We want to sell a strain wave reducer to people who build small robot arms, humanoids and exoskeletons. They want one flat unit for the joint, without a motor, and it has to carry the link by itself because there's no room for a second bearing in the joint. Ratio is 50:1, with 17 N m rated, 39 peak and 69 for the odd knock. It should take 30 N m of tilting moment and have no more than 20 arc seconds of backlash. Input speed averages 3,500 rpm and it should last 7,000 hours, indoors, at 0 to 40 °C with some dust about.

The joint is already laid out. The output side has an 80 mm pilot bore and twelve M3 bolts on a 74 mm circle. The fixed housing has a 64.5 mm pilot bore, M2.5 screws on a 60 mm circle at sixteen equal spaces (we need at least fourteen of them) and four 2.5 mm dowels on the same circle. The motor shaft comes in through the open middle of the output side; it is 10 mm, with a 24 mm flange and four M3 threads on a 20 mm circle. Total depth is 24 mm at most, including anything that sticks out, and mass is under 450 g. The customer's covers close the two end faces, but the gap between the turning and fixed halves is ours to seal.

Plan on 3,000 a year of this one size, at about €190 each in parts and labour. We're a precision gear and bearing-ring shop. Two limits to design around: once a part is hardened we can only grind it, and our gear cutters are ordinary involute ones, with money for one special tooth-cutting tool at most.

The designer's answer:

**What the numbers ask for**

At 50:1 and an assumed 70% efficiency, the motor must give 17 / (50 × 0.7) = 0.49 N m at rated load and 2.0 N m at 69 N m. The harder figure is the life. The flexible gear bends twice per input turn, so 7,000 h × 60 × 3,500 × 2 is about 2.9 billion cycles. Its bending stress has to stay below the endurance limit.

A tooth difference of two fits an oval with two meshing ends, so 50:1 means 100 teeth on the flexspline and 102 in the circular spline. Module 0.6 would put the pitch circle at 60 mm, right on the housing's screws. Module 0.4 gives 40 mm, and the shear in a tube of the same wall rises by (50/40)², or 1.56 times. I take 0.5.

**Getting 69 N m out through a short tube**

A cup-shaped flexspline closes inward, so its bolts sit inside the tube, on a circle of about 30 mm. At 69 N m they would have to hold 69 / 0.015 = 4,600 N by friction, and a further plate would have to reach the customer's 74 mm circle. A plain toothed ring between two rigid gears is shorter still, but its second mesh adds backlash. I turn the tube outward into a hat. Its rim is bolted directly on the 74 mm circle, where the same torque is 1,865 N.

The price is bending. The diaphragm is only 2.7 mm above the rear face and the balls are at 15.2, so the tube flexes hardest where it turns into the diaphragm. I share that flexing between a 0.12 mm neck, a 0.17 mm bend and a 0.10 mm web. The wall is 0.3 mm along the tube and 0.5 mm under the teeth. Shear in the neck at 69 N m is 69,000 / (2π × 24.6² × 0.12) = 151 MPa. I estimate the bending at 320 MPa each way, against about 530 MPa of endurance for 42CrMo4 tempered to 42 HRC. The torque enters the tube at only two places, so the shear peaks above that average and can leave little over at 69 N m. That peak must be worked out before release, and both figures need a fatigue test.

Because we can only grind after hardening, the forged hat is turned and hobbed with at least 0.5 mm of wall, hardened, then ground thin from both sides. The tooth gaps end about 9 mm above the rim, which suits a shank hob of up to 16 mm. The thin walls must hold within 0.01 mm, and this is the most demanding operation in the unit.

**Teeth with one special tool**

Double-arc teeth would engage more fully, but they need a special hob as well as a matching broach, and the budget covers one special tool. I use 25° stub involutes, 0.6 mm high. Ordinary hobs are 20°, so we must check that a 25° one is to be had from stock; a special one would be a second special tool. The cam pushes the wall out by 0.4 mm at the balls, so the teeth mesh 0.38 mm deep on the long axis. On the short axis the tips pass with 0.42 mm to spare. The tube flares toward its mouth, so the flexspline's tooth gaps deepen by 0.085 mm from the balls to the open end and that part of the face bears.

The circular spline takes the fitting. Its gaps follow the path of the flexspline's teeth and are broached, so the awkward shape is paid for once, in a broach. It is ductile iron from continuously cast tube. A hardened steel ring would need its internal teeth ground, which works against the €190.

Twenty arc seconds at 25.6 mm radius is 0.0025 mm of flank play. Machining alone won't hold that, so each wave generator is gauged across its long axis and paired with a gear set in classes, now of 0.004 mm. These are too coarse: partners from opposite ends of a class would differ by 0.002 mm a side, and 25° flanks turn this into 2 × 0.002 × tan 25° = 0.0019 mm of play, or 15 arc seconds. With up to 10 from the nominal flanks, that makes 25. Classes of 0.002 mm would halve the 15 to 7.5, but mean more sizes to sort and keep in stock. They must replace the present ones.

**Wave generator**

I buy the flexible ball bearing complete: 35.56 × 49.07 × 5.6 mm, with 23 balls. Tooling up for such thin races ourselves, for 3,000 units a year, works against the cost aim. The cam is turned from 42CrMo4 bar and its oval is milled from the bore. It needs no hardening, since the bearing's race carries the balls. The oval is ±0.41 mm, so that 0.4 mm remains at the wall after the plays close.

The motor shaft centres the cam by a 10 mm bore and drives it through four M3 screws. A floating coupling would forgive shaft runout, but would cost depth and add play. The customer's shaft must therefore run true; how true has still to be worked out and agreed with them.

**Carrying the link in 11.2 mm**

The main bearing has to fit outside the tube and inside the M3 threads. Two stock 55 × 68 × 7 ball bearings fit radially, but with a seal they need about 17.5 mm of ring height. That makes the unit some 27 mm deep and the 6.3 mm of extra ring height adds over 100 g, so it fails on both depth and mass.

One row of crossed rollers does the job in an outer ring 11.2 mm high. There are 60 rollers, 2.5 mm in diameter, on a 64.5 mm circle. With half of them carrying in each direction, 30 N m puts 30 / (15 × 0.03225) = 62 N axially on the worst roller, or 88 N across its contact. Over 1.7 mm of contact that is about 1,230 MPa, well under the 4,000 MPa usually allowed on hardened races.

Both rings are forged 100Cr6, turned, drilled and tapped first, then hardened at the raceway and ground. At least 1.5 mm of steel stays between raceway and tapped holes. I could split a ring to load the rollers, but a split needs its own screws. I load them through a 4 mm hole in the inner ring instead. A plug closes it, pinned in place while the raceway is ground through both. Moulded acetal spacers keep neighbouring rollers from rubbing.

**Keeping the grease in**

The gap between the rings is 0.5 mm. No stock seal is slim enough, so a nitrile seal is moulded for a 2.7 mm groove in the outer ring, with one lip for grease and a short one for dust. A 67 × 1 O-ring seals the rim, and liquid gasket seals the circular spline's seat.

**Putting it together**

The lip seal goes into the outer ring, then the inner ring from the front. Rollers and spacers follow in turn through the loading hole, then the plug and its pin. That pin stands proud and clocks the circular spline, which takes two M2.5 cap screws. Two dowels, the O-ring, the flexspline and four M2 screws go on from the rear. The wave generator slides in last from the front, turned slowly so the teeth find their gaps, and comes out the same way for service. There are no cables. Wires through the middle would meet a cam turning at motor speed.

The six small screws only hold the unit together before installation. At 69 N m and a friction of 0.15, the customer's twelve M3 bolts need about 1,040 N of preload each and fourteen M2.5 screws about 1,100 N. Both are within reach of high-grade screws: with 170 N from tilting, an M2.5 takes 1,270 / 3.39 = 375 MPa, against 1,080 MPa of yield in class 12.9.

**Check against the brief**

- Ratio 50:1: met with the circular spline held, 100 / 2.
- 17, 39 and 69 N m: to be tested. The flexspline is the weak link, with little margin at 69.
- 7,000 hours at 3,500 rpm: to be tested, for flexspline, both bearings and lip seal. The bearings' lives must first be calculated from their load ratings.
- Tilting moment of 30 N m: met for strength, at 1,230 MPa on the worst roller and under 170 N on any mounting screw. Tilt stiffness is to be tested.
- Backlash of 20 arc seconds: missed on the worst pairs, at 10 + 15 = 25. Classes of 0.002 mm would make it 10 + 7.5 = 17.5, but aren't in the model yet; the worst pairs are then to be tested.
- Depth of 24 mm: met at 21.0. The body is 18.5, and two cap screw heads stand 2.5 above it, so the housing needs pockets for them.
- Mass under 450 g: met at 383 g.
- Interfaces: met in diameters and hole circles. Two of the sixteen housing holes hold our cap screws, which leaves fourteen. The pockets for their heads are open until the customer agrees to them.
- Sealing and 0 to 40 °C: to be tested. The moulded lip's drag, about 0.2 N m, will vary with moulding tolerance.
- €190 at 3,000 a year: not costed; parts and labour must be added up before release. The involute hob, cast iron tube, single broach, unhardened cam and bought bearing and rollers all serve it.

design.py (build123d, millimetres) builds the pieces and their assembly, and ends with product, the parts list, where each made piece names the folder of its shop programs. Its other words: bodies: what moves as one, the first standing still; joins: how the copies of a body hold; joints: a tree, each at 0 in the pose drawn; couples: gears, screws, belts and cables; order: each copy with the way it comes from, and how far; show: about six seconds of the product at work; hosted: borne by the machine named in part_of; part_of: the larger machine; yearly: how many are made in a year; spec: the ratings, loads, sizes and flows of such a product.

FILE: design.py
"""Ultra-flat hat-type strain wave reducer: size 20 gear set, 50:1, with its own crossed roller bearing.

All rings are drawn about the reducer's axis, at their height above the rear face.
"""
from math import acos, cos, degrees, pi, radians, sin, sqrt, tan

from build123d import *


# Envelope and mounting faces
BODY_D, BODY_H = 80, 18.5
EDGE = 0.3  # chamfer on edges and lead-ins
FINE_EDGE = 0.2  # chamfer on low steps and small holes
FIT = 0.01  # play of the ground spigot, off the shaft; it is paired with its seat by size, to hold this within 0.005
LEAD_SLOPE = tan(radians(30))  # of the longer lead-ins
DRILL_POINT = 140
PITCH = {2: 0.4, 2.5: 0.45, 3: 0.5}  # ISO 261, coarse
RING_PCD, RING_BOLTS = 74, 12
RING_THREAD, RING_CLEAR = 3, 3.4  # M3, ISO 273 medium
SPLINE_PCD, SPLINE_BOLTS = 60, 16
SPLINE_THREAD, SPLINE_CLEAR = 2.5, 2.7  # M2.5, ISO 273 fine
SPLINE_DOWELS, DOWEL_D = 4, 2.5  # H7, in the circular spline alone, for the host's ISO 8734 pins
SPLINE_STEP = 360 / SPLINE_BOLTS
DOWEL_ANGLE = SPLINE_STEP / 2

# Gear set: 50:1 with the circular spline held, 51:1 with the flexspline held
MODULE, FLEX_TEETH, RIGID_TEETH = 0.5, 100, 102
PRESSURE_ANGLE = 25  # the flexspline has stub involutes in place of double arcs
TOOTH_H = 0.6
TOOTH_THINNING = 0.24  # makes tooth and gap about equally wide at half height
WAVE = 0.8 * MODULE  # at the balls: how far the cam pushes the wall out on its long axis, and lets it in on the short one
TIP_CLEAR, ROOT_CLEAR, ROOT_FILLET = 0.02, 0.1, 0.15
FLANK_SWEEP = 0.014  # how far a flank moves sideways from the long axis to where it bears, 13 degrees on; under 10 arc seconds of backlash are left
TIP_RELIEF, TIP_RELIEF_H = 0.06, 0.2  # an arc eases the circular spline's tips, so that teeth enter without touching
LEAD_RELIEF = 0.085  # the tube flares, so its gaps deepen from the balls to the mouth and the whole face bears
TEETH_Z = 13  # rear end of the mesh
RATIO = FLEX_TEETH / (RIGID_TEETH - FLEX_TEETH)

# Flexspline
FLEX_BORE = 49.07  # H6; outside of a size 20 flexible bearing
FLEX_TOP = 18.2
MOUTH_LEAD = 0.8  # length of the lead-in; with the race's corner it catches 0.2 more than the wave
TOOTH_WALL, TUBE_WALL = 0.5, 0.3
BAND_RAMP = 1.5  # from the tube up to the teeth
BEND_R = 1.2  # from the rear of the diaphragm into the bore
# So short a hat flexes most round its bend. A thin neck above it and a thin web beside it share the flexing:
# 320 MPa each way, where the steel endures 530. These walls hold within 0.01
BEND_WALL, NECK_WALL, WEB_WALL, FOOT_WALL = 0.17, 0.12, 0.1, 0.14
NECK_Z, NECK_TOP, TUBE_Z = 4.5, 6, 9  # the neck, and where the tube has its full wall
WEB_R, WEB_OUTER_R = 27.8, 30.4
RIM_H, RIM_BORE, RIM_FILLET = 2.8, 65.5, 0.5
RIM_SCREWS, RIM_SCREW_ANGLE = 4, 45
RIM_THREAD, RIM_CLEAR, RIM_SINK = 2, 2.4, 4.5  # M2, countersunk
RIM_DOWELS, RIM_DOWEL_ANGLE = 2, 15  # they centre the rim on the outer ring
RIM_DOWEL_D, RIM_DOWEL_L, RIM_DOWEL_DEPTH = 3, 8, 2.2  # both holes are blind, and ground H7 after hardening
DIAPHRAGM_Z = RIM_H - WEB_WALL
BEND_Z = DIAPHRAGM_Z + BEND_R
FLEX_ROOT_R = FLEX_BORE / 2 + TOOTH_WALL
FLEX_TIP_R = FLEX_ROOT_R + TOOTH_H

# Wave generator; diameters of ovals are means
CAM_D = 35.56  # bore of a size 20 flexible bearing
PRESS = 0.01  # k5; it stretches the inner race by 80 MPa
BALL_CLEAR, RACE_PLAY = 0.02, 0.01  # the bearing's radial clearance before fitting, and its outer race's play in the tube
BALL_PLAY = BALL_CLEAR - PRESS
RACE_WAVE = WAVE + RACE_PLAY / 2  # both plays close on the long axis, so the ovals make up for them
CAM_WAVE = RACE_WAVE + BALL_PLAY / 2
CAM_TOP, CAM_EDGE = 18, 0.5
CAM_BORE = 10  # H7, for the motor shaft
CAM_PCD, CAM_BOLTS, CAM_CLEAR = 20, 4, 3.4  # M3, ISO 273 medium
CAM_CBORE_D, CAM_CBORE_DEPTH = 6, 3.2  # for ISO 4762 heads
FLANGE_D, FLANGE_Z, FLANGE_TOP = 42, 10.5, 11.7
RECESS_D, RECESS_Z = 24.5, 12
SHOULDER_D = 37.6
BEARING_Z = 12.4
BALLS, BALL_D, BALL_PCD = 23, 4.763, 42.4  # 3/16 inch
BALL_Z = (BEARING_Z + CAM_TOP) / 2
MOUTH_WAVE = WAVE * (FLEX_TOP - DIAPHRAGM_Z) / (BALL_Z - DIAPHRAGM_Z)  # the tube flares from the diaphragm to its open end
GROOVE_R = 0.515 * BALL_D
INNER_LAND_D, OUTER_LAND_D = 38.2, 46.6
CAGE_TOP, CAGE_PLAY, CAGE_BACK_D = 17.7, 0.1, 41
CAGE_Z, CAGE_FRONT_Z, POCKET_PLAY = 11.9, 16.2, 0.08
WINDOW_D, WINDOW_FLARE, WINDOW_DEPTH = 2.4, 0.3, 0.5  # over each ball
CORE_L, CORE_W, CORE_DEPTH = 2.2, 1.3, 0.7  # pockets between the balls

# Circular spline
SPLINE_D, SPLINE_Z, SPLINE_EDGE = 64.5, 14.5, 0.4
SPIGOT_D = 54
CLOCK_D, CLOCK_DEPTH = 2.1, 2.4  # takes the longest plug pin of ISO 2338, which lines the bolt holes up within half their play
DIMPLE_D, DIMPLE_ANGLE = 1.2, -72  # index mark
RIGID_TIP_R = FLEX_TIP_R + TIP_CLEAR
RIGID_ROOT_R = FLEX_TIP_R + MOUTH_WAVE + ROOT_CLEAR
MESH_DEPTH = FLEX_TIP_R + WAVE - RIGID_TIP_R  # at the balls, on the long axis; on the short one the tips pass each other

# Crossed roller bearing
OUTER_BORE, OUTER_TOP = 66, 14
INNER_D, INNER_EDGE = 65, 0.6
INNER_BORE, INNER_Z = 52.4, 3.8  # clears the flexing tube and diaphragm
SEAT_Z = TEETH_Z - 0.2  # floor of the spigot's seat
ROLLERS, ROLLER_D, ROLLER_L, ROLLER_EDGE = 60, 2.5, 2.4, 0.15  # picked by grade for a light preload
RACE_R, RACE_Z = 32.25, 7.1  # leaves 1.5 of steel or more between the raceways and every tapped hole
RING_GAP = (OUTER_BORE - INNER_D) / 2
INNER_LAND_R, OUTER_LAND_R = RACE_R - RING_GAP / 2, RACE_R + RING_GAP / 2
RAMP_Z = 9.3  # both rings widen here, and the inner one's ramp leads the seal's lip on
RAMP_TOP = RAMP_Z + (INNER_D / 2 - INNER_LAND_R) / LEAD_SLOPE
VEE = ROLLER_D / sqrt(2)  # from a roller's centre to the apex of either groove
CASE = 0.5  # depth to which the raceways and the seal's track are hardened
RELIEF_W, RELIEF_FLOOR = 0.6, 1.7  # wheel relief, its floor from a roller's centre
SPACER_D, SPACER_WEB = 2.2, 0.86  # sorted by their web to leave the row 0.7 of play
CUP_R, CUP_DEPTH = 1.3, 0.3  # seats a roller; the row's play lets the last one in over two rims
PLUG_D, PLUG_FIT, PLUG_BACK = 4, 0.01, 26.3
PLUG_HEAD_D, PLUG_HEAD_H = 4.8, 0.5  # countersunk; stops the plug with its cross hole in line
PULL_D = 1.6  # opens into the cross hole, for the hooked rod that puts the plug in, turns it and draws it out
PLUG_ANGLE = 2.5 * SPLINE_STEP  # midway between two threads
PLUG_AXIS = Axis((0, 0, RACE_Z), (1, 0, 0))
PIN_D, PIN_L, PIN_R, PIN_SEAT_Z, REAM_STOCK = 2, 12, 28.6, 4.2, 0.2
SPLINE_TAP_DEPTH, SPLINE_HOLE_DEPTH = 3.8, 4.5
RIM_TAP_DEPTH, RIM_HOLE_DEPTH = 4, 5
DOWEL_SEAT_DEPTH, DOWEL_HOLE_DEPTH = 6, 6.5  # of the rim's dowels in the outer ring

# Seals
SEAL_D, SEAL_Z, SEAL_W = 68.8, 10.5, 2.7  # groove in the outer ring
HEEL_BORE, HEEL_SQUEEZE = 67.2, 0.05  # against the groove's front wall
FOOT_SQUEEZE = 0.25  # against its rear wall, so that the heel grips at the moulding's lowest size
LIP_Z, LIP_L, LIP_TIP, LIP_ROOT = 10.8, 1.7, 0.25, 1
LIP_PRESS = 0.2  # on the inner ring's hardened track, where it drags about 0.2 N m
DUST_GAP = 0.25  # of the dust lip; the heel's bulge closes it
ORING_BORE, ORING_CORD = 67, 1
ORING_GROOVE_W, ORING_GROOVE_DEPTH = 1.3, 0.8  # 20% squeeze
ORING_R = (ORING_BORE + ORING_CORD) / 2

# Screws
CAP_SCREW_L, RIM_SCREW_L = 6, 6
CAP_HEAD_D, CAP_HEAD_H, CAP_KEY, CAP_KEY_DEPTH = 4.5, 2.5, 2, 1.4  # ISO 4762 M2.5
RIM_HEAD_D, RIM_HEAD_H, CROSS_D, CROSS_W, CROSS_DEPTH = 3.8, 1.2, 2.2, 0.5, 1.1  # ISO 7046 M2

WAVE_ANGLE = 4.5 * 360 / FLEX_TEETH
SPLINE_ANGLE = WAVE_ANGLE - 3 * 360 / RIGID_TEETH  # the long axis points into a gap of the circular spline
BALL_ANGLE = 3.5  # from the long axis to the first ball


def polar(r, angle):
    return r * cos(radians(angle)), r * sin(radians(angle))


def half_section(points):
    """Closed outline (r, z) of a ring, to revolve."""
    with BuildSketch(Plane.XZ, mode=Mode.PRIVATE) as section:
        Polygon(*points, align=None)
    return section.sketch


def oval(d, z, wave=CAM_WAVE):
    """A circle of diameter d at height z, as the cam bends it; the long axis is x."""
    with BuildSketch(Plane.XY.offset(z), mode=Mode.PRIVATE) as section:
        Ellipse(d / 2 + wave, d / 2 - wave)
    return section.sketch


def profile_shift(relief):
    """In modules, where the flexspline's gaps are cut deeper by relief."""
    return (FLEX_ROOT_R - relief) / MODULE + 1.25 - FLEX_TEETH / 2


def tooth_half_width(r, relief=0):
    """Half the thickness of a flexspline tooth at radius r."""
    involute = lambda a: tan(a) - a
    alpha, pitch_r = radians(PRESSURE_ANGLE), MODULE * FLEX_TEETH / 2
    at_pitch = MODULE * (pi / 2 + 2 * profile_shift(relief) * tan(alpha)) - TOOTH_THINNING
    return r * (at_pitch / (2 * pitch_r) + involute(alpha) - involute(acos(pitch_r * cos(alpha) / r)))


def rigid_gap_half_width(r):
    """The room that a flexspline tooth sweeps over the balls, opened toward the tips."""
    eased = max(1 - (r - RIGID_TIP_R) / TIP_RELIEF_H, 0)
    return tooth_half_width(r - WAVE) + FLANK_SWEEP + TIP_RELIEF * eased**2


def tooth_gap(half_width, radii, z=0):
    """One gap between two teeth, on the x axis, with its root rounded; each flank has an arc between each two radii, from mouth to root."""
    point = lambda r, side: polar(r, side * degrees(half_width(r) / r))
    with BuildSketch(Plane.XY.offset(z), mode=Mode.PRIVATE) as gap:
        with BuildLine():
            for side in (1, -1):
                for start, end in zip(radii, radii[1:]):
                    ThreePointArc(point(start, side), point((start + end) / 2, side), point(end, side))
            for r in (radii[0], radii[-1]):
                Line(point(r, 1), point(r, -1))
        make_face()
        fillet(gap.vertices().sort_by_distance((radii[-1], 0, 0))[:2], ROOT_FILLET)
    return gap.sketch


def flex_gap():
    """What the hob takes out between two teeth of the flexspline: straight up to the balls, then deepening."""
    sections = [
        tooth_gap(lambda r: pi * r / FLEX_TEETH - tooth_half_width(r, relief), [FLEX_TIP_R + TIP_CLEAR, FLEX_ROOT_R - relief], z)
        for z, relief in ((TEETH_Z - BAND_RAMP, 0), (BALL_Z, 0), (FLEX_TOP, LEAD_RELIEF))
    ]
    with BuildPart(mode=Mode.PRIVATE) as gap:
        loft(sections, ruled=True)
    return gap.part


def toothed_bore():
    """The opening of the circular spline."""
    gap = tooth_gap(rigid_gap_half_width, [RIGID_TIP_R - TIP_CLEAR, RIGID_TIP_R + TIP_RELIEF_H, RIGID_ROOT_R])
    with BuildSketch(mode=Mode.PRIVATE) as opening:
        Circle(RIGID_TIP_R)
        with PolarLocations(0, RIGID_TEETH):
            add(gap)
    return opening.sketch


def raceway(land_r, way):
    """Points of a 90 degree V-groove with its relief, rising in z; way is 1 in the outer ring and -1 in the inner."""
    mouth, half = VEE - way * (land_r - RACE_R), RELIEF_W / 2
    flank_end, floor = RACE_R + way * (VEE - half), RACE_R + way * RELIEF_FLOOR
    lower = [(land_r, -mouth), (flank_end, -half), (floor, -half)]
    return [(r, RACE_Z + z) for r, z in lower] + [(r, RACE_Z - z) for r, z in reversed(lower)]


def blind_hole(d, depth, drill_d, drill_depth):
    """A tapped or drilled hole with a chamfered mouth, over its drilled end; it goes down from z = 0."""
    point = drill_d / 2 / tan(radians(DRILL_POINT / 2))
    with BuildPart(mode=Mode.PRIVATE) as hole:
        revolve(half_section([(0, 0), (drill_d / 2, 0), (drill_d / 2, -drill_depth), (0, -drill_depth - point)]))
        revolve(half_section([(0, 0), (d / 2 + FINE_EDGE, 0), (d / 2, -FINE_EDGE), (d / 2, -depth), (0, -depth)]))
    return hole.part


def outer_ring_section():
    r, bore, land = BODY_D / 2, OUTER_BORE / 2, OUTER_LAND_R
    return [
        (land, RIM_H + EDGE), *raceway(land, 1), (land, RAMP_Z), (bore, RAMP_TOP),
        (bore, SEAL_Z), (SEAL_D / 2, SEAL_Z), (SEAL_D / 2, SEAL_Z + SEAL_W), (bore, SEAL_Z + SEAL_W),
        (bore, OUTER_TOP - FINE_EDGE), (bore + FINE_EDGE, OUTER_TOP), (r - EDGE, OUTER_TOP), (r, OUTER_TOP - EDGE),
        (r, RIM_H + FINE_EDGE), (r - FINE_EDGE, RIM_H), (land + EDGE, RIM_H),
    ]


def inner_ring_section():
    r, bore, land, seat = INNER_D / 2, INNER_BORE / 2, INNER_LAND_R, SPIGOT_D / 2
    return [
        (land, INNER_Z + EDGE), *raceway(land, -1), (land, RAMP_Z), (r, RAMP_TOP), (r, SPLINE_Z - INNER_EDGE), (r - INNER_EDGE * LEAD_SLOPE, SPLINE_Z),
        (seat + EDGE * LEAD_SLOPE, SPLINE_Z), (seat, SPLINE_Z - EDGE), (seat, SEAT_Z), (bore, SEAT_Z),
        (bore, INNER_Z + EDGE), (bore + EDGE, INNER_Z), (land - EDGE, INNER_Z),
    ]


def lip_seal_section():
    """From the rear of the heel round its outside to the dust lip, down the main lip, and back under it."""
    track, outside, heel = INNER_D / 2, SEAL_D / 2 + HEEL_SQUEEZE / 2, HEEL_BORE / 2
    rear, front, lip, valley = SEAL_Z - FOOT_SQUEEZE, SEAL_Z + SEAL_W + HEEL_SQUEEZE, track - LIP_PRESS, OUTER_BORE / 2
    return [
        (outside, rear), (outside, front), (track + DUST_GAP, front), (track + DUST_GAP, front - LIP_TIP), (valley, LIP_Z + LIP_L),
        (lip, LIP_Z + LIP_TIP), (lip + LIP_TIP / 2, LIP_Z), (lip + 1.5 * LIP_TIP, LIP_Z),
        (heel - LIP_TIP, LIP_Z + LIP_L - LIP_ROOT), (heel, LIP_Z + LIP_L - LIP_ROOT), (heel, rear),
    ]


def hat_inside():
    """The flexspline's contour in (r, z): recess, rear of the diaphragm, bend, bore and its lead-in."""
    bore, recess, foot = FLEX_BORE / 2, RIM_BORE / 2, RIM_H - FOOT_WALL
    with BuildLine(mode=Mode.PRIVATE) as contour:
        wall = Polyline((recess + FINE_EDGE, 0), (recess, FINE_EDGE), (recess, foot - RIM_FILLET))
        corner = RadiusArc(wall @ 1, (recess - RIM_FILLET, foot), -RIM_FILLET)
        diaphragm = Polyline(corner @ 1, (WEB_OUTER_R, DIAPHRAGM_Z), (bore + BEND_R, DIAPHRAGM_Z))
        bend = RadiusArc(diaphragm @ 1, (bore, BEND_Z), BEND_R)
        Polyline(bend @ 1, (bore, FLEX_TOP - MOUTH_LEAD), (bore + EDGE, FLEX_TOP))
    return contour.line


def hat_outside():
    """The flexspline's contour in (r, z): seat, front of the diaphragm, bend, neck, tube and tooth band."""
    r, bore = BODY_D / 2, FLEX_BORE / 2
    with BuildLine(mode=Mode.PRIVATE) as contour:
        front = Polyline((r, RIM_H - FINE_EDGE), (r - FINE_EDGE, RIM_H), (WEB_R, RIM_H), (bore + BEND_R, DIAPHRAGM_Z + BEND_WALL))
        bend = RadiusArc(front @ 1, (bore + BEND_WALL, BEND_Z), BEND_R - BEND_WALL)
        Polyline(
            bend @ 1, (bore + NECK_WALL, NECK_Z), (bore + NECK_WALL, NECK_TOP), (bore + TUBE_WALL, TUBE_Z), (bore + TUBE_WALL, TEETH_Z - BAND_RAMP),
            (FLEX_TIP_R, TEETH_Z), (FLEX_TIP_R, FLEX_TOP - EDGE), (FLEX_TIP_R - EDGE, FLEX_TOP),
        )
    return contour.line


def make_flexspline():
    """Rim, diaphragm, tube and 100 teeth in one piece."""
    # Fitted, it is sprung oval and its teeth lie MESH_DEPTH in the circular spline's at both ends of the
    # long axis. It stands here round, as it is cut, with the wave generator WAVE deep in its wall
    r, bore, recess = BODY_D / 2, FLEX_BORE / 2, RIM_BORE / 2
    inside, outside, gap = hat_inside(), hat_outside(), flex_gap()
    with BuildPart() as flexspline:
        with BuildSketch(Plane.XZ):
            with BuildLine():
                add([inside, outside])
                Polyline((recess + FINE_EDGE, 0), (r - EDGE, 0), (r, EDGE), (r, RIM_H - FINE_EDGE))
                Line((bore + EDGE, FLEX_TOP), (FLEX_TIP_R - EDGE, FLEX_TOP))
            make_face()
        revolve()
        # Teeth; one stands on each end of the cam's long axis
        with PolarLocations(0, FLEX_TEETH, WAVE_ANGLE + 180 / FLEX_TEETH):
            add(gap, mode=Mode.SUBTRACT)
        with Locations((0, 0, RIM_H)):
            with PolarLocations(RING_PCD / 2, RIM_DOWELS, RIM_DOWEL_ANGLE):
                CounterSinkHole(RIM_DOWEL_D / 2, RIM_DOWEL_D / 2 + FINE_EDGE, RIM_DOWEL_DEPTH, 90)
        # Bolt holes and countersinks, from the rear
        with Locations(Rot(180, 0, 0)):
            with PolarLocations(RING_PCD / 2, RING_BOLTS):
                Hole(RING_CLEAR / 2, RIM_H)
            with PolarLocations(RING_PCD / 2, RIM_SCREWS, RIM_SCREW_ANGLE):
                CounterSinkHole(RIM_CLEAR / 2, RIM_SINK / 2, RIM_H, 90)
    return flexspline.part


def make_circular_spline():
    """Rigid ring with 102 inner teeth; its spigot centres it in the inner ring, and the plug pin clocks it."""
    r, spigot, tip = SPLINE_D / 2, (SPIGOT_D - FIT) / 2, RIGID_TIP_R
    with BuildPart() as spline:
        revolve(half_section([
            (tip - EDGE, TEETH_Z + 2 * EDGE), (tip + EDGE, TEETH_Z), (spigot - EDGE, TEETH_Z), (spigot, TEETH_Z + EDGE),
            (spigot, SPLINE_Z), (r - FINE_EDGE, SPLINE_Z), (r, SPLINE_Z + FINE_EDGE), (r, BODY_H - SPLINE_EDGE),
            (r - SPLINE_EDGE, BODY_H), (tip + EDGE, BODY_H), (tip - EDGE, BODY_H - 2 * EDGE),
        ]))
        extrude(toothed_bore(), amount=BODY_H, mode=Mode.SUBTRACT)
        with Locations((0, 0, BODY_H)):
            with PolarLocations(SPLINE_PCD / 2, SPLINE_BOLTS):
                CounterSinkHole(SPLINE_CLEAR / 2, (SPLINE_CLEAR + FINE_EDGE) / 2, BODY_H, 90)
            with PolarLocations(SPLINE_PCD / 2, SPLINE_DOWELS, DOWEL_ANGLE):
                CounterSinkHole(DOWEL_D / 2, DOWEL_D / 2 + FINE_EDGE, BODY_H, 90)
            with Locations(polar(SPLINE_PCD / 2, DIMPLE_ANGLE)):
                Cone(0, DIMPLE_D / 2, DIMPLE_D / 2, align=(Align.CENTER, Align.CENTER, Align.MAX), mode=Mode.SUBTRACT)
        clock_hole = blind_hole(CLOCK_D, CLOCK_DEPTH, CLOCK_D, CLOCK_DEPTH)
        with Locations(Location((*polar(PIN_R, PLUG_ANGLE), SPLINE_Z), (180, 0, 0))):
            add(clock_hole, mode=Mode.SUBTRACT)
    return spline.part


def make_outer_ring():
    """Outer race of the main bearing; the host bolts it and the flexspline to its output."""
    with BuildPart() as ring:
        revolve(half_section(outer_ring_section()))
        with Locations((0, 0, OUTER_TOP)):
            with PolarLocations(RING_PCD / 2, RING_BOLTS):
                CounterSinkHole(RING_THREAD / 2, RING_THREAD / 2 + FINE_EDGE, OUTER_TOP, 90)
        # O-ring groove
        with BuildSketch(Plane.XY.offset(RIM_H)):
            Circle(ORING_BORE / 2 + ORING_GROOVE_W)
            Circle(ORING_BORE / 2, mode=Mode.SUBTRACT)
        extrude(amount=ORING_GROOVE_DEPTH, mode=Mode.SUBTRACT)
        rim_screw_hole = blind_hole(RIM_THREAD, RIM_TAP_DEPTH, RIM_THREAD - PITCH[RIM_THREAD], RIM_HOLE_DEPTH)
        dowel_hole = blind_hole(RIM_DOWEL_D, DOWEL_SEAT_DEPTH, RIM_DOWEL_D - REAM_STOCK, DOWEL_HOLE_DEPTH)
        with Locations(Location((0, 0, RIM_H), (180, 0, 0))):
            with PolarLocations(RING_PCD / 2, RIM_SCREWS, RIM_SCREW_ANGLE):
                add(rim_screw_hole, mode=Mode.SUBTRACT)
            with PolarLocations(RING_PCD / 2, RIM_DOWELS, -RIM_DOWEL_ANGLE):
                add(dowel_hole, mode=Mode.SUBTRACT)
            with PolarLocations(RING_PCD / 2, RING_BOLTS):
                CounterSinkHole(RING_THREAD / 2, RING_THREAD / 2 + FINE_EDGE, EDGE, 90)
    return ring.part


def along_loading_hole(points):
    """Closed outline (x, radius) of a body round the loading hole's axis, to revolve."""
    return half_section([(x, RACE_Z + radius) for x, radius in points])


def make_inner_ring():
    """Inner race of the main bearing; the rollers go in through its wall, along x."""
    hole, seat = PLUG_D / 2, PLUG_BACK + PLUG_HEAD_H
    with BuildPart() as ring:
        revolve(half_section(inner_ring_section()))
        thread_hole = blind_hole(SPLINE_THREAD, SPLINE_TAP_DEPTH, SPLINE_THREAD - PITCH[SPLINE_THREAD], SPLINE_HOLE_DEPTH)
        with Locations((0, 0, SPLINE_Z)):
            with PolarLocations(SPLINE_PCD / 2, SPLINE_BOLTS, -PLUG_ANGLE):
                add(thread_hole, mode=Mode.SUBTRACT)
            with Locations((PIN_R, 0)):
                CounterSinkHole(PIN_D / 2, PIN_D / 2 + FINE_EDGE / 2, SPLINE_Z - PIN_SEAT_Z, 90)
                Hole((PIN_D - REAM_STOCK) / 2, SPLINE_Z)
        # Loading hole; its countersink leads rollers and plug in, and seats the plug's head
        revolve(along_loading_hole([(seat - hole, 0), (seat - hole, 2 * hole), (seat, hole), (OUTER_BORE / 2, hole), (OUTER_BORE / 2, 0)]), PLUG_AXIS, mode=Mode.SUBTRACT)
    return ring.part


def make_loading_plug():
    """Closes the loading hole. It is pinned in its ring before the raceway is ground, so its V runs on flush."""
    r, head, seat = (PLUG_D - PLUG_FIT) / 2, PLUG_HEAD_D / 2, PLUG_BACK + PLUG_HEAD_H
    with BuildPart() as plug:
        revolve(along_loading_hole([
            (PLUG_BACK, 0), (PLUG_BACK, head), (seat - head + PLUG_D / 2, head), (seat + PLUG_FIT / 2, r),
            (INNER_LAND_R - FINE_EDGE, r), (INNER_LAND_R, r - FINE_EDGE), (INNER_LAND_R, 0),
        ]), PLUG_AXIS)
        revolve(half_section([(0, INNER_Z), (INNER_LAND_R, INNER_Z), *raceway(INNER_LAND_R, -1), (INNER_LAND_R, SPLINE_Z), (0, SPLINE_Z)]), mode=Mode.INTERSECT)
        with Locations(Location((PLUG_BACK, 0, RACE_Z), (0, -90, 0))):
            CounterSinkHole(PULL_D / 2, PULL_D / 2 + FINE_EDGE, PIN_R - PLUG_BACK, 90)
        with Locations((PIN_R, 0, RACE_Z)):
            Hole(PIN_D / 2)
    return plug.part


def make_roller_spacer():
    """Keeps two crossed rollers apart; each lies in a cup, which holds the spacer upright."""
    cup_z = SPACER_WEB / 2 + CUP_R
    with BuildPart() as spacer:
        Cylinder(SPACER_D / 2, SPACER_WEB + 2 * CUP_DEPTH)
        with Locations(Location((0, 0, cup_z), (0, 90, 0)), Location((0, 0, -cup_z), (90, 0, 0))):
            Cylinder(CUP_R, 2 * SPACER_D, mode=Mode.SUBTRACT)
    return spacer.part


def make_lip_seal():
    """Its heel is squeezed in the outer ring's groove; the long lip keeps the grease in, and the short one keeps dust out."""
    with BuildPart() as seal:
        revolve(half_section(lip_seal_section()))
    return seal.part


def make_cam():
    """Oval seat of the flexible bearing, with a shoulder for its inner race and a flange behind its cage."""
    # Two bolt holes lie on the long axis. There it is gauged over its bearing, and paired with a gear set of the same class, in steps of 0.004
    with BuildPart() as cam:
        with BuildSketch(Plane.XY.offset(FLANGE_Z)):
            Circle(FLANGE_D / 2)
        extrude(amount=FLANGE_TOP - FLANGE_Z)
        chamfer(cam.edges().filter_by(GeomType.CIRCLE), FINE_EDGE)
        extrude(oval(SHOULDER_D, FLANGE_TOP), amount=BEARING_Z - FLANGE_TOP)
        extrude(oval(CAM_D + PRESS, BEARING_Z), amount=CAM_TOP - BEARING_Z)
        chamfer(cam.edges().group_by(Axis.Z)[-1], CAM_EDGE)
        bore, recess = CAM_BORE / 2, RECESS_D / 2
        revolve(half_section([
            (0, FLANGE_Z), (recess + EDGE, FLANGE_Z), (recess, FLANGE_Z + EDGE), (recess, RECESS_Z), (bore + EDGE, RECESS_Z),
            (bore, RECESS_Z + EDGE), (bore, CAM_TOP - EDGE), (bore + EDGE, CAM_TOP), (0, CAM_TOP),
        ]), mode=Mode.SUBTRACT)
        with Locations((0, 0, CAM_TOP)):
            with PolarLocations(CAM_PCD / 2, CAM_BOLTS):
                CounterBoreHole(CAM_CLEAR / 2, CAM_CBORE_D / 2, CAM_CBORE_DEPTH, CAM_TOP)
                CounterSinkHole(CAM_CBORE_D / 2, CAM_CBORE_D / 2 + EDGE, 2 * EDGE, 90)
    return cam.part


def flexible_race(bore, outside, groove_d, wave):
    """A thin ring of the flexible bearing as it sits on the cam; groove_d is the circle of its groove's centres."""
    with BuildPart() as race:
        extrude(oval(outside, BEARING_Z, wave), amount=CAM_TOP - BEARING_Z)
        extrude(oval(bore, BEARING_Z, wave), amount=CAM_TOP - BEARING_Z, mode=Mode.SUBTRACT)
        chamfer(race.edges().filter_by(GeomType.ELLIPSE), EDGE)
        with BuildSketch(Plane.XZ):
            with Locations((groove_d / 2 + wave, BALL_Z)):
                Circle(GROOVE_R)
        sweep(path=oval(groove_d, BALL_Z, wave).wire(), is_frenet=True, mode=Mode.SUBTRACT)
    return race.part


def make_flexible_inner_race():
    return flexible_race(CAM_D, INNER_LAND_D, BALL_PCD - BALL_D + 2 * GROOVE_R, CAM_WAVE)


def make_flexible_outer_race():
    return flexible_race(OUTER_LAND_D, FLEX_BORE - RACE_PLAY, BALL_PCD + BALL_D + BALL_PLAY - 2 * GROOVE_R, RACE_WAVE)


def on_ball_track(k, z):
    """The place of ball k on the oval track; half numbers lie between two balls."""
    angle = BALL_ANGLE + 360 * k / BALLS
    x, y = polar(1, angle)
    return Location(((BALL_PCD / 2 + CAM_WAVE) * x, (BALL_PCD / 2 - CAM_WAVE) * y, z), angle)


def make_ball_cage():
    """Spaces the balls; each shows through a window in its front."""
    with BuildPart() as cage:
        extrude(oval(CAGE_BACK_D, CAGE_Z), amount=CAGE_FRONT_Z - CAGE_Z)
        extrude(oval(OUTER_LAND_D - 2 * CAGE_PLAY, CAGE_FRONT_Z), amount=CAGE_TOP - CAGE_FRONT_Z)
        extrude(oval(INNER_LAND_D + 2 * CAGE_PLAY, CAGE_Z), amount=CAGE_TOP - CAGE_Z, mode=Mode.SUBTRACT)
        with Locations(*[on_ball_track(k, BALL_Z) for k in range(BALLS)]):
            Sphere(BALL_D / 2 + POCKET_PLAY, mode=Mode.SUBTRACT)
        with Locations(*[on_ball_track(k, CAGE_TOP - WINDOW_DEPTH / 2) for k in range(BALLS)]):
            Cone(WINDOW_D / 2 - WINDOW_FLARE, WINDOW_D / 2, WINDOW_DEPTH, mode=Mode.SUBTRACT)
        with Locations(*[on_ball_track(k + 0.5, CAGE_TOP) for k in range(BALLS)]):
            Box(CORE_L, CORE_W, 2 * CORE_DEPTH, mode=Mode.SUBTRACT)
    return cage.part


def make_ball():
    with BuildPart() as ball:
        Sphere(BALL_D / 2)
    return ball.part


def make_roller():
    with BuildPart() as roller:
        Cylinder(ROLLER_D / 2, ROLLER_L)
        chamfer(roller.edges().filter_by(GeomType.CIRCLE), ROLLER_EDGE)
    return roller.part


def make_o_ring():
    with BuildPart() as ring:
        Torus(ORING_R, ORING_CORD / 2)
    return ring.part


def make_pin(d, length):
    """ISO 2338, m6."""
    with BuildPart() as pin:
        Cylinder(d / 2, length, align=(Align.CENTER, Align.CENTER, Align.MIN))
        chamfer(pin.edges().filter_by(GeomType.CIRCLE), d / 10)
    return pin.part


def make_cap_screw():
    """ISO 4762 M2.5."""
    r, head_r = SPLINE_THREAD / 2, CAP_HEAD_D / 2
    with BuildPart() as screw:
        revolve(half_section([
            (0, -CAP_SCREW_L), (r - EDGE, -CAP_SCREW_L), (r, EDGE - CAP_SCREW_L), (r, 0), (head_r, 0),
            (head_r, CAP_HEAD_H - FINE_EDGE), (head_r - FINE_EDGE, CAP_HEAD_H), (0, CAP_HEAD_H),
        ]))
        with BuildSketch(Plane.XY.offset(CAP_HEAD_H)):
            RegularPolygon(CAP_KEY / 2, 6, major_radius=False)
        extrude(amount=-CAP_KEY_DEPTH, mode=Mode.SUBTRACT)
    return screw.part


def make_rim_screw():
    """ISO 7046 M2, countersunk with a cross recess; z = 0 is the top of its head."""
    r, head_r = RIM_THREAD / 2, RIM_HEAD_D / 2
    with BuildPart() as screw:
        revolve(half_section([
            (0, -RIM_SCREW_L), (r - FINE_EDGE, -RIM_SCREW_L), (r, FINE_EDGE - RIM_SCREW_L), (r, -RIM_HEAD_H),
            (head_r, head_r - r - RIM_HEAD_H), (head_r, 0), (0, 0),
        ]))
        with BuildSketch(Plane.XZ, Plane.YZ):
            Polygon((-CROSS_D / 2, 0), (-CROSS_W / 2, -CROSS_DEPTH), (CROSS_W / 2, -CROSS_DEPTH), (CROSS_D / 2, 0), align=None)
        extrude(amount=CROSS_W / 2, both=True, mode=Mode.SUBTRACT)
    return screw.part


def in_raceway(k):
    """Place k round the raceway, counted in rollers from the loading hole; x points outward."""
    return Rot(0, 0, SPLINE_ANGLE + PLUG_ANGLE + 360 * k / ROLLERS) * Pos(RACE_R, 0, RACE_Z)


def roller_place(k):
    return in_raceway(k) * Rot(0, 45 + 90 * (k % 2), 0)


def spacer_place(k):
    """After roller k, where its axis and the next one's pass closest, with a cup along each."""
    inset = 1.5 * RACE_R * sin(pi / ROLLERS) ** 2
    way = (-1) ** k
    return in_raceway(k + 0.5) * Pos(-inset, 0, 0) * Rot(90 + way * 180 / ROLLERS, 0, 0) * Rot(0, 0, way * 45)


if __name__ == "__main__":
    at_spline, wave = Rot(0, 0, SPLINE_ANGLE), Rot(0, 0, WAVE_ANGLE)
    at_plug = at_spline * Rot(0, 0, PLUG_ANGLE)
    roller, spacer, ball = make_roller(), make_roller_spacer(), make_ball()
    cap_screw, rim_screw, rim_dowel = make_cap_screw(), make_rim_screw(), make_pin(RIM_DOWEL_D, RIM_DOWEL_L)
    rim_screw_z = (RIM_SINK - RIM_THREAD) / 2 - RIM_HEAD_H
    assembly = Compound(children=[
        Location() * make_flexspline(),  # Flexspline-1
        Location() * make_outer_ring(),  # Outer ring-1
        Location() * make_lip_seal(),  # Lip seal-1
        Pos(0, 0, RIM_H + ORING_GROOVE_DEPTH / 2) * make_o_ring(),  # O-ring-1
        *[Pos(0, 0, RIM_H + DOWEL_SEAT_DEPTH - RIM_DOWEL_L) * place * rim_dowel for place in PolarLocations(RING_PCD / 2, RIM_DOWELS, RIM_DOWEL_ANGLE)],  # Rim dowel
        *[Pos(0, 0, rim_screw_z) * place * Rot(180, 0, 0) * rim_screw for place in PolarLocations(RING_PCD / 2, RIM_SCREWS, RIM_SCREW_ANGLE)],  # Rim screw
        *[roller_place(k) * roller for k in range(ROLLERS)],  # Roller
        *[spacer_place(k) * spacer for k in range(ROLLERS)],  # Roller spacer
        at_plug * make_inner_ring(),  # Inner ring-1
        at_plug * make_loading_plug(),  # Loading plug-1
        at_plug * Pos(PIN_R, 0, PIN_SEAT_Z - REAM_STOCK / 2) * make_pin(PIN_D, PIN_L),  # Plug pin-1
        at_spline * make_circular_spline(),  # Circular spline-1
        *[at_spline * Pos(0, 0, BODY_H) * place * cap_screw for place in PolarLocations(SPLINE_PCD / 2, 2)],  # Cap screw
        wave * make_cam(),  # Cam-1
        wave * make_flexible_inner_race(),  # Flexible inner race-1
        wave * make_flexible_outer_race(),  # Flexible outer race-1
        wave * make_ball_cage(),  # Ball cage-1
        *[wave * on_ball_track(k, BALL_Z) * ball for k in range(BALLS)],  # Ball
    ])

UP, DOWN, CENTRE = [0, 0, 1], [0, 0, -1], [0, 0, 0]
RATED_NM, PEAK_NM, MOMENTARY_NM = 17, 39, 69
EFFICIENCY = 0.7


def copies(piece, count):
    return [f"{piece}-{k + 1}" for k in range(count)]


FLEXIBLE_BEARING = f"flexible ball bearing {CAM_D} x {FLEX_BORE} x {CAM_TOP - BEARING_Z:.1f}, size 20, corners {EDGE}, radial clearance {BALL_CLEAR}"
BEARING_PARTS = ["Flexible inner race-1", "Flexible outer race-1", "Ball cage-1", *copies("Ball", BALLS)]
INWARD = [*polar(-1, SPLINE_ANGLE + PLUG_ANGLE), 0]


def loading_steps():
    """Rollers and spacers go in turn down a shaped chute in the loading hole, and are pushed round the raceway both ways."""
    steps = []
    for k in sorted(range(1 - ROLLERS, ROLLERS + 1), key=abs, reverse=True):
        step = {"put": [f"{'Roller spacer' if k % 2 else 'Roller'}-{k // 2 % ROLLERS + 1}"], "from": INWARD, "travel": 12}
        if k:
            step["turn"] = {"at": CENTRE, "axis": UP, "angle": -180 * k / ROLLERS}
        else:  # the row's play is gathered at the hole for the last roller
            step["aside"] = {f"Roller spacer-{n}": [*polar(CUP_DEPTH, SPLINE_ANGLE + PLUG_ANGLE + way), 0] for n, way in ((1, 90), (ROLLERS, -90))}
        steps.append(step)
    return steps


product = {
    "name": "Strain wave reducer HD-17-Pro, 50:1",
    "yearly": 3000,
    "part_of": "robot joint",
    "pieces": {
        # The flexspline is a spring, hardened and tempered to 42 HRC; the circular spline's iron is pearlitic, EN-GJS-700-2
        "Flexspline": {"folder": "flexspline", "material": "alloy steel 42CrMo4", "finish": "steel"},
        "Circular spline": {"folder": "circular_spline", "material": "ductile iron", "finish": "steel"},
        "Outer ring": {"folder": "outer_ring", "material": "bearing steel 100Cr6", "finish": "blackened steel"},
        "Inner ring": {"folder": "inner_ring", "material": "bearing steel 100Cr6", "finish": "steel"},
        "Loading plug": {"folder": "loading_plug", "material": "bearing steel 100Cr6", "finish": "steel"},
        "Roller spacer": {"folder": "roller_spacer", "material": "acetal (POM)", "finish": "white plastic"},
        "Lip seal": {"folder": "lip_seal", "material": "rubber NBR", "finish": "black rubber"},  # no stock seal is so slim
        "Cam": {"folder": "cam", "material": "alloy steel 42CrMo4", "finish": "steel"},
        "Flexible inner race": {"bought": FLEXIBLE_BEARING, "material": "bearing steel 100Cr6", "finish": "steel"},
        "Flexible outer race": {"bought": FLEXIBLE_BEARING, "material": "bearing steel 100Cr6", "finish": "steel"},
        "Ball cage": {"bought": FLEXIBLE_BEARING, "material": "PA6", "finish": "#dfd90f plastic"},
        "Ball": {"bought": FLEXIBLE_BEARING, "material": "bearing steel 100Cr6", "finish": "chrome"},
        "Roller": {"bought": "cylindrical bearing roller 2.5 x 2.4, grade G2", "material": "bearing steel 100Cr6", "finish": "steel"},
        "O-ring": {"bought": f"ORING {ORING_BORE}x{ORING_CORD}", "material": "rubber NBR"},
        "Plug pin": {"bought": f"ISO2338 {PIN_D}x{PIN_L}"},
        "Rim dowel": {"bought": f"ISO2338 {RIM_DOWEL_D}x{RIM_DOWEL_L}"},
        # The six screws take thread locker, and only keep the unit together; the host's bolts carry the torque
        "Cap screw": {"bought": f"ISO4762 M{SPLINE_THREAD}x{CAP_SCREW_L}", "finish": "blackened steel"},
        "Rim screw": {
            "bought": f"countersunk cross-recess screw ISO 7046 M{RIM_THREAD}x{RIM_SCREW_L}", "material": "stainless steel 304", "finish": "stainless steel",
            "threads": [{"male": True, "d": RIM_THREAD, "pitch": PITCH[RIM_THREAD], "from": [0, 0, -RIM_HEAD_H], "to": [0, 0, -RIM_SCREW_L]}],
        },
    },
    # Rollers and spacers go round at half the output's speed, and the flexible bearing's outer race creeps with the
    # flexspline while its oval travels with the cam; each rides on one body here
    "bodies": {
        "circular spline": ["Circular spline-1", "Inner ring-1", "Loading plug-1", "Plug pin-1", "Cap screw-1", "Cap screw-2"],
        "output": [
            "Flexspline-1", "Outer ring-1", "Lip seal-1", "O-ring-1", *copies("Rim dowel", RIM_DOWELS), *copies("Rim screw", RIM_SCREWS),
            *copies("Roller", ROLLERS), *copies("Roller spacer", ROLLERS),
        ],
        "wave generator": ["Cam-1", *BEARING_PARTS],
    },
    # The plug pin and the rim's dowels are transition fits, m6 in H7, and are shut in at both ends
    "joins": [["Flexible inner race-1", "Cam-1", "press"]],
    # Sold without motor, brake, encoder or wiring. The host's motor shaft carries the cam by its bore and four bolts
    "joints": [
        {"name": "input", "type": "hinge", "on": "circular spline", "moves": "wave generator", "at": [0, 0, BALL_Z], "axis": UP, "hosted": True},
        {"name": "output", "type": "hinge", "on": "circular spline", "moves": "output", "at": [0, 0, RACE_Z], "axis": UP},
    ],
    # The race only bends the flexspline; its teeth, in the circular spline's, set it back by two at each turn of the cam
    "couples": [{"follows": "output", "drive": "input", "ratio": -1 / RATIO, "between": ["Flexspline-1", "Flexible outer race-1"]}],
    # Raceway, teeth and balls are greased, and the circular spline's seat takes liquid gasket; neither is drawn
    "order": [
        {"put": ["Outer ring-1"]},
        {"put": ["Lip seal-1"], "from": UP, "travel": 10},
        {"put": ["Inner ring-1"], "from": UP, "travel": 15},  # its raceway passes clear of the lips; a stepped nest holds both rings level
        *loading_steps(),
        {"put": ["Loading plug-1"], "from": INWARD, "travel": 12},
        {"put": ["Plug pin-1"], "from": UP, "travel": 32},
        {"put": ["Circular spline-1"], "from": UP, "travel": 38},
        {"put": ["Cap screw-1", "Cap screw-2"], "from": UP, "travel": 50},
        {"put": copies("Rim dowel", RIM_DOWELS), "from": DOWN, "travel": 20},
        {"put": ["O-ring-1"], "from": DOWN, "travel": 15},
        {"put": ["Flexspline-1"], "from": DOWN, "travel": 25},
        {"put": copies("Rim screw", RIM_SCREWS), "from": DOWN, "travel": 35},
        {"group": "wave generator", "steps": [{"put": ["Cam-1"]}, {"put": BEARING_PARTS, "from": UP, "travel": 15}]},
        {"put": ["@wave generator"], "from": UP, "travel": 55},  # turned slowly, with the output free, so that the teeth find their gaps
    ],
    "show": [
        {"move": {"input": 360}, "seconds": 1.5, "steady": True},
        {"move": {"input": 60 * RATIO}, "seconds": 3, "steady": True},
        {"move": {"input": 30 * RATIO}, "seconds": 1.5, "steady": True},
    ],
    "spec": {
        "size": [BODY_D, BODY_D, BODY_H + CAP_HEAD_H],
        "grams": 383,
        "mates": [["Outer ring-1", f"PCD {RING_PCD}"], ["Circular spline-1", f"PCD {SPLINE_PCD}"], ["Cam-1", f"PCD {CAM_PCD}"]],
        # The motor is the host's: its rating is what the rated output asks of it
        "work": [{"drive": "input", "by": "motor", "out": "output", "travel": 360 / RATIO, "newtons": 1000 * RATED_NM, "rated": 1000 * RATED_NM / RATIO / EFFICIENCY}],
        "loads": [{"joint": "output", "newton_metres": torque} for torque in (PEAK_NM, MOMENTARY_NM)],
    },
}
